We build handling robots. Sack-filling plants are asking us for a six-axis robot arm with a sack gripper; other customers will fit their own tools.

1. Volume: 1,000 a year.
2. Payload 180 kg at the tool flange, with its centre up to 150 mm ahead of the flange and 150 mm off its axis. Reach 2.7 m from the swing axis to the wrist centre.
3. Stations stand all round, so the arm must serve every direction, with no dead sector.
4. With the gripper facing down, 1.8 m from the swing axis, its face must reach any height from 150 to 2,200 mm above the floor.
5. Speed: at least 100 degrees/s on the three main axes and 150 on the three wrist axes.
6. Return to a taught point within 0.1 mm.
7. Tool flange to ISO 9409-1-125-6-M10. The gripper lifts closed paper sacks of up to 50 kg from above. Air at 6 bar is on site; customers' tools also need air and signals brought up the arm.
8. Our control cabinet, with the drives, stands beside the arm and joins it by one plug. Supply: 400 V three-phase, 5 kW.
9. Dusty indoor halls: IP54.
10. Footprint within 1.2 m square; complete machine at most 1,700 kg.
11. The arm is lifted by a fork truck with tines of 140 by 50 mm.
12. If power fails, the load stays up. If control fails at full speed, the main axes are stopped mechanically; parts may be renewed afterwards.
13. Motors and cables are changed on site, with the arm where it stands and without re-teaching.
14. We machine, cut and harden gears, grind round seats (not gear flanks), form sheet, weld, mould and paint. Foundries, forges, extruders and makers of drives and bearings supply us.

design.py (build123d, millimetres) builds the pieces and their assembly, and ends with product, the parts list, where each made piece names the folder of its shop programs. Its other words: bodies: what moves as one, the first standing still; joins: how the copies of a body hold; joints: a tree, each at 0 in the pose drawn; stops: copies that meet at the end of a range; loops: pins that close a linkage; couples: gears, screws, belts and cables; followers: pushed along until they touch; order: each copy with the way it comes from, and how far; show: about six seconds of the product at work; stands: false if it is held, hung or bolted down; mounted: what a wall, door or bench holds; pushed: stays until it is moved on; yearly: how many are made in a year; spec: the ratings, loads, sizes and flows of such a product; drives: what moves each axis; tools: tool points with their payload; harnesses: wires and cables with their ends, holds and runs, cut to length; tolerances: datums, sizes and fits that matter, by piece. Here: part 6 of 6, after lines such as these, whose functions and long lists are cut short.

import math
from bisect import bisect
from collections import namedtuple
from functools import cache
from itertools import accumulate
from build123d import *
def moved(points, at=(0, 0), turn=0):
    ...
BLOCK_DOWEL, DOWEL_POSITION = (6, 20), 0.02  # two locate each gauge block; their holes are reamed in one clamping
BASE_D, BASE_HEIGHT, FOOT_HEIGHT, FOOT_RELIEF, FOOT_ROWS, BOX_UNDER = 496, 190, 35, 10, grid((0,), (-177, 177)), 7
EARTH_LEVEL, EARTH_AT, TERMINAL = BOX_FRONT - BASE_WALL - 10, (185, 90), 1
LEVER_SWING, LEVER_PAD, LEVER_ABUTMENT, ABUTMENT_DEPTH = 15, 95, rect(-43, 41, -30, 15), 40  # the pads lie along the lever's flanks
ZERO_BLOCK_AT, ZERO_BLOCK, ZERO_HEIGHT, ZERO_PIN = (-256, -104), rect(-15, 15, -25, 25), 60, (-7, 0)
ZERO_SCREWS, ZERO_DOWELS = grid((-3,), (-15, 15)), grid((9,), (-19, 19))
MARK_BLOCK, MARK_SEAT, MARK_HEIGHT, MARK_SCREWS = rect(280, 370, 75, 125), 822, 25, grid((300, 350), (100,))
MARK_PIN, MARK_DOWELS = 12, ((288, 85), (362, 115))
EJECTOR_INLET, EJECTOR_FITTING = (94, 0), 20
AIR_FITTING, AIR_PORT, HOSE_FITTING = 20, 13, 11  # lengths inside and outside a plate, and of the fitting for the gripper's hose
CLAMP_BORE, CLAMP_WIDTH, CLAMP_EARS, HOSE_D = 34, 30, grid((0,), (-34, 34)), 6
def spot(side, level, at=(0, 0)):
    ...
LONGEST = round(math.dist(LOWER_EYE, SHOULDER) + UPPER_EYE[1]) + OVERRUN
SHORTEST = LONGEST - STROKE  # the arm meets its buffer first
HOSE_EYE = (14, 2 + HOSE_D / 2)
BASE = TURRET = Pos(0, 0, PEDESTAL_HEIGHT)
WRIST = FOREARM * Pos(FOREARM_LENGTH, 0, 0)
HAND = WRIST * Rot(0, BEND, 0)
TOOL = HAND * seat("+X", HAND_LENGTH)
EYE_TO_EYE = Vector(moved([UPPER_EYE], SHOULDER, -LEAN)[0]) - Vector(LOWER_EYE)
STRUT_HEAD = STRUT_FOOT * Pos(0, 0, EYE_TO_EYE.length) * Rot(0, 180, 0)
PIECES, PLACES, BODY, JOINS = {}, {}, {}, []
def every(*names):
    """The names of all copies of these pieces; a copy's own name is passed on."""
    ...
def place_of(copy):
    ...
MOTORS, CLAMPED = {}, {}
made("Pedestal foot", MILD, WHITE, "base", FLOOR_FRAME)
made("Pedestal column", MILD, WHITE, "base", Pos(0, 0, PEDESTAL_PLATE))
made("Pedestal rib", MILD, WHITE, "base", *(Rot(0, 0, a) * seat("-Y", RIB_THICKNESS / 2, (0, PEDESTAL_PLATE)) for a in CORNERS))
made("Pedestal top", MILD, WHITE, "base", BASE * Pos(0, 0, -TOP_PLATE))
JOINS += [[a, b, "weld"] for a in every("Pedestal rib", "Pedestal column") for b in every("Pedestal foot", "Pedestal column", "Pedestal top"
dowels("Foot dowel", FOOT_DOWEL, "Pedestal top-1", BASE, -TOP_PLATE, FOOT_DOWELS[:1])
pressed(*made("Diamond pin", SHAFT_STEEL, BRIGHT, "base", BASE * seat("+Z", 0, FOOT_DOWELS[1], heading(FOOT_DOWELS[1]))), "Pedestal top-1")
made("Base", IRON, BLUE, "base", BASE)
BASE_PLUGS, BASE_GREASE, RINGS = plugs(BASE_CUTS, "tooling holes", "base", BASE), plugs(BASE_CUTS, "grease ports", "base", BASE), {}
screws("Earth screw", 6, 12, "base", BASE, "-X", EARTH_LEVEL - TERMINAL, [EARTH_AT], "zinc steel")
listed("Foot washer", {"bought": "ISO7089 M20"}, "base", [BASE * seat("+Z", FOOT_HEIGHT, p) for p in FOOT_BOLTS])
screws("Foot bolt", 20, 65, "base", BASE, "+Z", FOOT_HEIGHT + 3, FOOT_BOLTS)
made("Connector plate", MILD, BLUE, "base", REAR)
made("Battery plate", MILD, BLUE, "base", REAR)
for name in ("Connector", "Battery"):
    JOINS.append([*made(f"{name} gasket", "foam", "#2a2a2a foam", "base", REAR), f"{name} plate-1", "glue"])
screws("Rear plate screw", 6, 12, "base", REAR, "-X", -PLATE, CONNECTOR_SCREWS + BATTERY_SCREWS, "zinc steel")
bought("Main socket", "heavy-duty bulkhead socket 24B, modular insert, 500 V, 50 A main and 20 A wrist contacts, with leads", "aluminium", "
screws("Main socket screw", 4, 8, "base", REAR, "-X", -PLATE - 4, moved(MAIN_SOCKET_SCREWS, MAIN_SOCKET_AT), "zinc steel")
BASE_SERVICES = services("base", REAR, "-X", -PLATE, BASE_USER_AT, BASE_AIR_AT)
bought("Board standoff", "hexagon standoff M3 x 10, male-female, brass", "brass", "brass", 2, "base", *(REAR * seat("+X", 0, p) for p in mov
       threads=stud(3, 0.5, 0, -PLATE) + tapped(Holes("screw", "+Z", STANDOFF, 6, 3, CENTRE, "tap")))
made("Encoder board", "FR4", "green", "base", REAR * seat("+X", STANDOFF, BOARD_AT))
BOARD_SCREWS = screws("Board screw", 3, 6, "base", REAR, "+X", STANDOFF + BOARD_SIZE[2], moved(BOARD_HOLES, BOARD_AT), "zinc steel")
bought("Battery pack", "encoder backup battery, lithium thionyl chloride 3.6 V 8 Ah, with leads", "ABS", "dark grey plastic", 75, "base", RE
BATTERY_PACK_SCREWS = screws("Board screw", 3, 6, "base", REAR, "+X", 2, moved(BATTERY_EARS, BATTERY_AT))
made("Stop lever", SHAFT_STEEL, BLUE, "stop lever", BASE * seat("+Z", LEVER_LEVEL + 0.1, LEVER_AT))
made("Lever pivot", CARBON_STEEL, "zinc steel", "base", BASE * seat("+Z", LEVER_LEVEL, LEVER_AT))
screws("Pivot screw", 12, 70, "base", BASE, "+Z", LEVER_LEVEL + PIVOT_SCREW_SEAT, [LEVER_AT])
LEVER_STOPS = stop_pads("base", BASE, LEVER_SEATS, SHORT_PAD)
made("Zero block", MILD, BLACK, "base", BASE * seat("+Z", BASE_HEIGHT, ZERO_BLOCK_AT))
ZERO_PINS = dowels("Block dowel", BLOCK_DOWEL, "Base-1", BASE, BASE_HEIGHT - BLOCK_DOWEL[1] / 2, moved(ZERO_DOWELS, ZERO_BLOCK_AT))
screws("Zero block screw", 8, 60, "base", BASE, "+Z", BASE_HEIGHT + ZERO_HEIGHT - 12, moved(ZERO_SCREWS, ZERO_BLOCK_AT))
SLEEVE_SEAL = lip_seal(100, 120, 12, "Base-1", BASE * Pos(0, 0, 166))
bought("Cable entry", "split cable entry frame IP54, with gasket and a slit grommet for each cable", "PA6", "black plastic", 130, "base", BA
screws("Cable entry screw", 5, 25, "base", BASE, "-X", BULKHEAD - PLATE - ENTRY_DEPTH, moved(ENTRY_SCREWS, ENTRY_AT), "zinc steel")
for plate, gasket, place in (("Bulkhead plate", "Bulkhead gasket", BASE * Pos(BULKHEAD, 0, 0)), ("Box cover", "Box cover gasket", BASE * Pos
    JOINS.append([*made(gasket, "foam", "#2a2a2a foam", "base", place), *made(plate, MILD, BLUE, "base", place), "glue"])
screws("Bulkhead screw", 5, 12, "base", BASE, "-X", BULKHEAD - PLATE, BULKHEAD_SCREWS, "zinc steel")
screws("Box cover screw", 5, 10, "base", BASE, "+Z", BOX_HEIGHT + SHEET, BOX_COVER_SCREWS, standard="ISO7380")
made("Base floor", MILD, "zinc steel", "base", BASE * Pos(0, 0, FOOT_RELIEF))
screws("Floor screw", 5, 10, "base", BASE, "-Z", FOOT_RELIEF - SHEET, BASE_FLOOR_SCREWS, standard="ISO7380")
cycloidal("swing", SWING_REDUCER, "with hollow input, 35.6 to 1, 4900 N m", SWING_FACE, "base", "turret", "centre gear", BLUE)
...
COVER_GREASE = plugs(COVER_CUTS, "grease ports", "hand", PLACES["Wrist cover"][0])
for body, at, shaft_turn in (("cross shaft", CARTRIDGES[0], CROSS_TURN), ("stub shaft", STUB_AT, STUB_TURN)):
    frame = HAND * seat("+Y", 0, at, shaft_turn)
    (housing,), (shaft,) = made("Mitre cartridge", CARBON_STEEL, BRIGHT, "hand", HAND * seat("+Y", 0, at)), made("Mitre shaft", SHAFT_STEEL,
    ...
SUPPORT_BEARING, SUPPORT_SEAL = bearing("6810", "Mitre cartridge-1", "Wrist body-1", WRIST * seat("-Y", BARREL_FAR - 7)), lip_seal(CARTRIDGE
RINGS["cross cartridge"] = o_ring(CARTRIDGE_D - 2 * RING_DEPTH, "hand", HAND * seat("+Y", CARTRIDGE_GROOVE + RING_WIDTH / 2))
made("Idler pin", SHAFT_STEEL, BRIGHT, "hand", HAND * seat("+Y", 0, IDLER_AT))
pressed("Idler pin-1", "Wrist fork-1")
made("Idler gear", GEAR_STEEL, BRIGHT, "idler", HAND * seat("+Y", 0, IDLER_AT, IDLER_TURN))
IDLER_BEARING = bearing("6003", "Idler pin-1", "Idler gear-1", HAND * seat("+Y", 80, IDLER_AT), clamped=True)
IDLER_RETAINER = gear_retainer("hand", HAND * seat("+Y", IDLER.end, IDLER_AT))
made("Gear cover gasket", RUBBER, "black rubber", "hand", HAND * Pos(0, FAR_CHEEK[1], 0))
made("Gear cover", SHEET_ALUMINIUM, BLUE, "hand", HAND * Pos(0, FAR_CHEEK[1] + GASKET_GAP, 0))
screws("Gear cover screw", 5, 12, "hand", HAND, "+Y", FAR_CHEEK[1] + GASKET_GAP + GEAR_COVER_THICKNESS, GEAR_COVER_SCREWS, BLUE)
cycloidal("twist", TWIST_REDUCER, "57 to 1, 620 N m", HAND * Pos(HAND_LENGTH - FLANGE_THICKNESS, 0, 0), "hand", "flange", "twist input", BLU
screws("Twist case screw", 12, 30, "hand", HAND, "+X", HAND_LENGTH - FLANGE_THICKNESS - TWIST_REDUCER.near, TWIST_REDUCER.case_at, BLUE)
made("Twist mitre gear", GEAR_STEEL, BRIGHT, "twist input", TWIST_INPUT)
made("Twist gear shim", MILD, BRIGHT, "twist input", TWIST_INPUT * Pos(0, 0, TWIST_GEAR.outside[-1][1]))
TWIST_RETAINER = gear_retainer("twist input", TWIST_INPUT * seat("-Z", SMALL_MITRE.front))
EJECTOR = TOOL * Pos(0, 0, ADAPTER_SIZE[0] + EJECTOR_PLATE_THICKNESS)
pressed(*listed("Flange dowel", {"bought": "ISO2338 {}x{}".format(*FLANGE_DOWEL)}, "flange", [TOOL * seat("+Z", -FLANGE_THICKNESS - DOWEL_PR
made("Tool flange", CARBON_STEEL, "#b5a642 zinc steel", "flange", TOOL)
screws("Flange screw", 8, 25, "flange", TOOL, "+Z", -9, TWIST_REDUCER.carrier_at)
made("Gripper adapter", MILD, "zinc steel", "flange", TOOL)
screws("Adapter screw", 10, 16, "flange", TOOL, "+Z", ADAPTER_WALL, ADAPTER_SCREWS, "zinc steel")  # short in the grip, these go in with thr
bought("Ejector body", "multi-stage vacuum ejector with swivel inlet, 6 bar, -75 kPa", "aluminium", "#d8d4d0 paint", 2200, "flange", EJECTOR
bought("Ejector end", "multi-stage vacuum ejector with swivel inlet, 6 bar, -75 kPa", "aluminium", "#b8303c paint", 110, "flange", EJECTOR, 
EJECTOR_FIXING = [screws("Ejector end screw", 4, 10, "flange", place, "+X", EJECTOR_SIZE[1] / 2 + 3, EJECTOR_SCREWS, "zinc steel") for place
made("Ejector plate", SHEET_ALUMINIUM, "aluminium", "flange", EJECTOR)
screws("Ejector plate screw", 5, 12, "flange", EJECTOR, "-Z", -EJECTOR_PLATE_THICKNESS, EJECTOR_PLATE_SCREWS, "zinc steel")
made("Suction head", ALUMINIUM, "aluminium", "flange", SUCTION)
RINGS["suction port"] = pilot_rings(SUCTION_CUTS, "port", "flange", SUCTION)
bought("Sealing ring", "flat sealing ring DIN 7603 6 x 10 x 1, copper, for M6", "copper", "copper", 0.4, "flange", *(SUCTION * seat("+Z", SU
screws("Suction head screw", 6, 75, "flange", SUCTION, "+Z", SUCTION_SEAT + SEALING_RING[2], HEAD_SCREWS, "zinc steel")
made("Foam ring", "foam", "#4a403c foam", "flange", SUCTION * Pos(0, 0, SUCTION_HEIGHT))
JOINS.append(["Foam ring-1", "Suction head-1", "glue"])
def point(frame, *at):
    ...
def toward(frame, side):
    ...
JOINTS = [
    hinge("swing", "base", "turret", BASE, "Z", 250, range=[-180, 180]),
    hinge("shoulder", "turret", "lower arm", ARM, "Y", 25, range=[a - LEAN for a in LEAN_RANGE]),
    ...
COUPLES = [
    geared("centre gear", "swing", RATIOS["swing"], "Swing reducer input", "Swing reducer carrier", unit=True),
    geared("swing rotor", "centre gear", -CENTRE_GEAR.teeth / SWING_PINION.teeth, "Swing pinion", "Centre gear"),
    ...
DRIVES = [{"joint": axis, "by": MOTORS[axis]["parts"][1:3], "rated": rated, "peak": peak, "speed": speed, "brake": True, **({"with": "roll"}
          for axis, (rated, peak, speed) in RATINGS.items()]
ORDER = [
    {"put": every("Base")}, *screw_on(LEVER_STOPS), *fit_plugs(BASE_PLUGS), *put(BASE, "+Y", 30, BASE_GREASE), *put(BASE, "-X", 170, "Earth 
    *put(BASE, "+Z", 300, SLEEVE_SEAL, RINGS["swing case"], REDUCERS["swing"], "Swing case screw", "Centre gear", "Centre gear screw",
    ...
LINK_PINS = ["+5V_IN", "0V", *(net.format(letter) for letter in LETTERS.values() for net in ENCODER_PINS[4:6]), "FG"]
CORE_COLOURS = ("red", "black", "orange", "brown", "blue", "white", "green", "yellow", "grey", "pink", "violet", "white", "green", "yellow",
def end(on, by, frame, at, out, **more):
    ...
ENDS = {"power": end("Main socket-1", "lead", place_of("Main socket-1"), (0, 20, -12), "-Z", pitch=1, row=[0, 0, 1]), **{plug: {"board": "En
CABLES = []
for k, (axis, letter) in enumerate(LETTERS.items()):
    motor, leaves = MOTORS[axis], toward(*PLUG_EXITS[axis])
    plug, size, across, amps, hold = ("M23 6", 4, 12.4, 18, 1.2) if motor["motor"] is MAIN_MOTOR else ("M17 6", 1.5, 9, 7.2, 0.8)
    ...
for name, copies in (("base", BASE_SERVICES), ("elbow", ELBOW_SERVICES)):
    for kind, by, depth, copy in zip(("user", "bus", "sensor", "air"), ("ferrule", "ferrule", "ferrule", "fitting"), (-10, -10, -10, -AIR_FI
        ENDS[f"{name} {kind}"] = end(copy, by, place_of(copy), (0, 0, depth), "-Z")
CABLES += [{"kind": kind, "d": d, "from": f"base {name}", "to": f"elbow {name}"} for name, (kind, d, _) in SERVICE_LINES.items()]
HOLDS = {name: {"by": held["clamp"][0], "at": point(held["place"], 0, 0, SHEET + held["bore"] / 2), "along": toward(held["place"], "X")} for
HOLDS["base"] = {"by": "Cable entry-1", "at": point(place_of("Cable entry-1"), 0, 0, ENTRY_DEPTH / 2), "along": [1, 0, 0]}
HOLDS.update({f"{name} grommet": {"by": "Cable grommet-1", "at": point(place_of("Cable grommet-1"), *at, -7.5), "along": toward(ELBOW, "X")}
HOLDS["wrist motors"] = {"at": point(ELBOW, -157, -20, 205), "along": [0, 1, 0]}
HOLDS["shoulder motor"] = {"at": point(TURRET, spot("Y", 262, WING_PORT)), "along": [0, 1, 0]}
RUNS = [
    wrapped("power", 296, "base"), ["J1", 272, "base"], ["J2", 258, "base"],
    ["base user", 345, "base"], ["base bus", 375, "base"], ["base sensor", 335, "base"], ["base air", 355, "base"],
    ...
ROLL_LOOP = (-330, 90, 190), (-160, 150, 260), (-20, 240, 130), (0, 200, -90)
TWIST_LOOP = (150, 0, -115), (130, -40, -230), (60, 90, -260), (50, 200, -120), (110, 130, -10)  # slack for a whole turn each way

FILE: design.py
HARNESSES = [
    {"name": "Manipulator", "after": CLAMPED["elbow post"]["screws"][0], "ends": ENDS, "holds": HOLDS, "runs": RUNS, "cables": CABLES},
    {"name": "Encoder link", "after": "@connector plate",
     "ends": {"socket": end("Main socket-1", "lead", place_of("Main socket-1"), (0, -24, -12), "-Z"), "J3": {"board": "Encoder board-1", "ref": "J3"}},
     "runs": [["socket", 290, "J3"]],
     "cables": [{"kind": "15x0.25 screened twisted pair cable", "d": 7.5, "from": "socket", "to": "J3",
                 "cores": [[net, str(pin), str(pin), colour, 0.6 if pin < 3 else 0.02] for pin, (net, colour) in enumerate(zip(LINK_PINS, CORE_COLOURS), 1)]}]},
    {"name": "Earth", "after": "@connector plate",
     "ends": {"socket": end("Main socket-1", "lead", place_of("Main socket-1"), (0, 50, -12), "-Z"), "screw": end("Earth screw-1", "ring M6", BASE, spot("X", EARTH_LEVEL, EARTH_AT), "-Z", row=[-1, 0, 0])},
     "runs": [["socket", 260, "screw"]], "wires": [["PE", "socket.1", "screw.1", "4 mm2 green-yellow"]]},
    {"name": "Battery", "after": BATTERY_PACK_SCREWS[0],
     "ends": {"cell": end("Battery pack-1", "lead", place_of("Battery pack-1"), (20, 26, 10), "+Y"), "J4": {"board": "Encoder board-1", "ref": "J4"}},
     "runs": [{"via": ["cell", 60, "J4"], "cover": "twisted"}], "wires": [["CELL", "cell.1", "J4.1", "AWG24 red", 0.01], ["0V", "cell.2", "J4.2", "AWG24 black", 0.01]]},
    {"name": "Gripper air", "ends": {"arm": end("Hose fitting-1", "fitting", place_of("Hose fitting-1"), (0, 0, HOSE_FITTING), "+Z"), "ejector": end("Ejector body-1", "fitting", EJECTOR, (*EJECTOR_INLET, -EJECTOR_FITTING), "-Z")},
     "holds": {f"clip {k}": {"by": clip, "at": point(place_of(clip), 0, *HOSE_EYE), "along": toward(place_of(clip), "-X")} for k, clip in enumerate(every("Hose clip"), 1)},
     "runs": [["arm", 445, "clip 1", 425, "clip 2", 1000, *(point(WRIST, at) for at in ROLL_LOOP), "clip 3", 820, *(point(HAND, at) for at in TWIST_LOOP), "ejector"]],
     "cables": [{"kind": "PU hose 6x4 black", "d": HOSE_D, "from": "arm", "to": "ejector"}]}]

PAYLOAD, TOOL_POINT = 180, point(TOOL, 0, 0, 0)
DOWEL_SEATS = {"Turret": (MARK_DOWELS, MARK_SEAT - 5), "Mark block": (MARK_DOWELS, 5), "Base": (moved(ZERO_DOWELS, ZERO_BLOCK_AT), BASE_HEIGHT - 5), "Zero block": (ZERO_DOWELS, 5)}
TOLERANCES = {piece: {"features": [{"at": [*at, level], "d": BLOCK_DOWEL[0], "size": "H7", "position": DOWEL_POSITION} for at in points]} for piece, (points, level) in DOWEL_SEATS.items()}

product = {
    "name": "Six-axis industrial robot arm, 180 kg",
    "yearly": 1000,
    "pieces": PIECES,
    "bodies": {body: [copy for copy in BODY if BODY[copy] == body] for body in dict.fromkeys(BODY.values())},
    "joins": JOINS,
    "joints": JOINTS,
    "couples": COUPLES,
    "loops": [{"between": ["balancer cylinder", "lower arm"], "at": point(STRUT_HEAD, 0, 0, 0), "axis": [0, 1, 0]}],
    "followers": [{"joint": "stop lever", "between": ["Stop lever-1", "Stop dog-1"], "pushed": True}],
    "stops": [*({"joint": "balancer stroke", "at": length - EYE_TO_EYE.length, "between": ["Gas spring cylinder-1", "Gas spring rod-1"]} for length in (SHORTEST, LONGEST)),
              *({"joint": "stop lever", "at": angle, "between": ["Stop lever-1", *pad]} for angle, (_, pad, _) in zip((-LEVER_SWING, LEVER_SWING), LEVER_STOPS))],
    "drives": DRIVES,
    "tools": [{"on": "Tool flange-1", "at": TOOL_POINT, "payload_kg": PAYLOAD}],
    "harnesses": HARNESSES,
    "tolerances": TOLERANCES,
    "order": ORDER,
    "show": [
        {"move": {"shoulder": 84, "elbow": -69, "bend": -15}, "seconds": 1.3},
        {"move": {"shoulder": 44, "elbow": -79, "bend": 35}, "seconds": 0.9},
        {"move": {"swing": 100, "twist": 180}, "seconds": 1.2},
        {"move": {"shoulder": 74, "elbow": -69, "bend": -5}, "seconds": 0.8},
        {"move": {"swing": 40, "shoulder": 30, "elbow": -90, "roll": 120, "bend": -20, "twist": 60}, "seconds": 1.1},
        {"move": {"swing": 0, "shoulder": 0, "elbow": 0, "roll": 0, "bend": 0, "twist": 0}, "seconds": 1.2}],
    "stands": False,
    "mounted": ["Pedestal foot-1"],
    "spec": {"grams": 1530000, "volts": 400, "watts": 5000, "ip": 54, "mates": [["Tool flange-1", "PCD 125"]]},
}
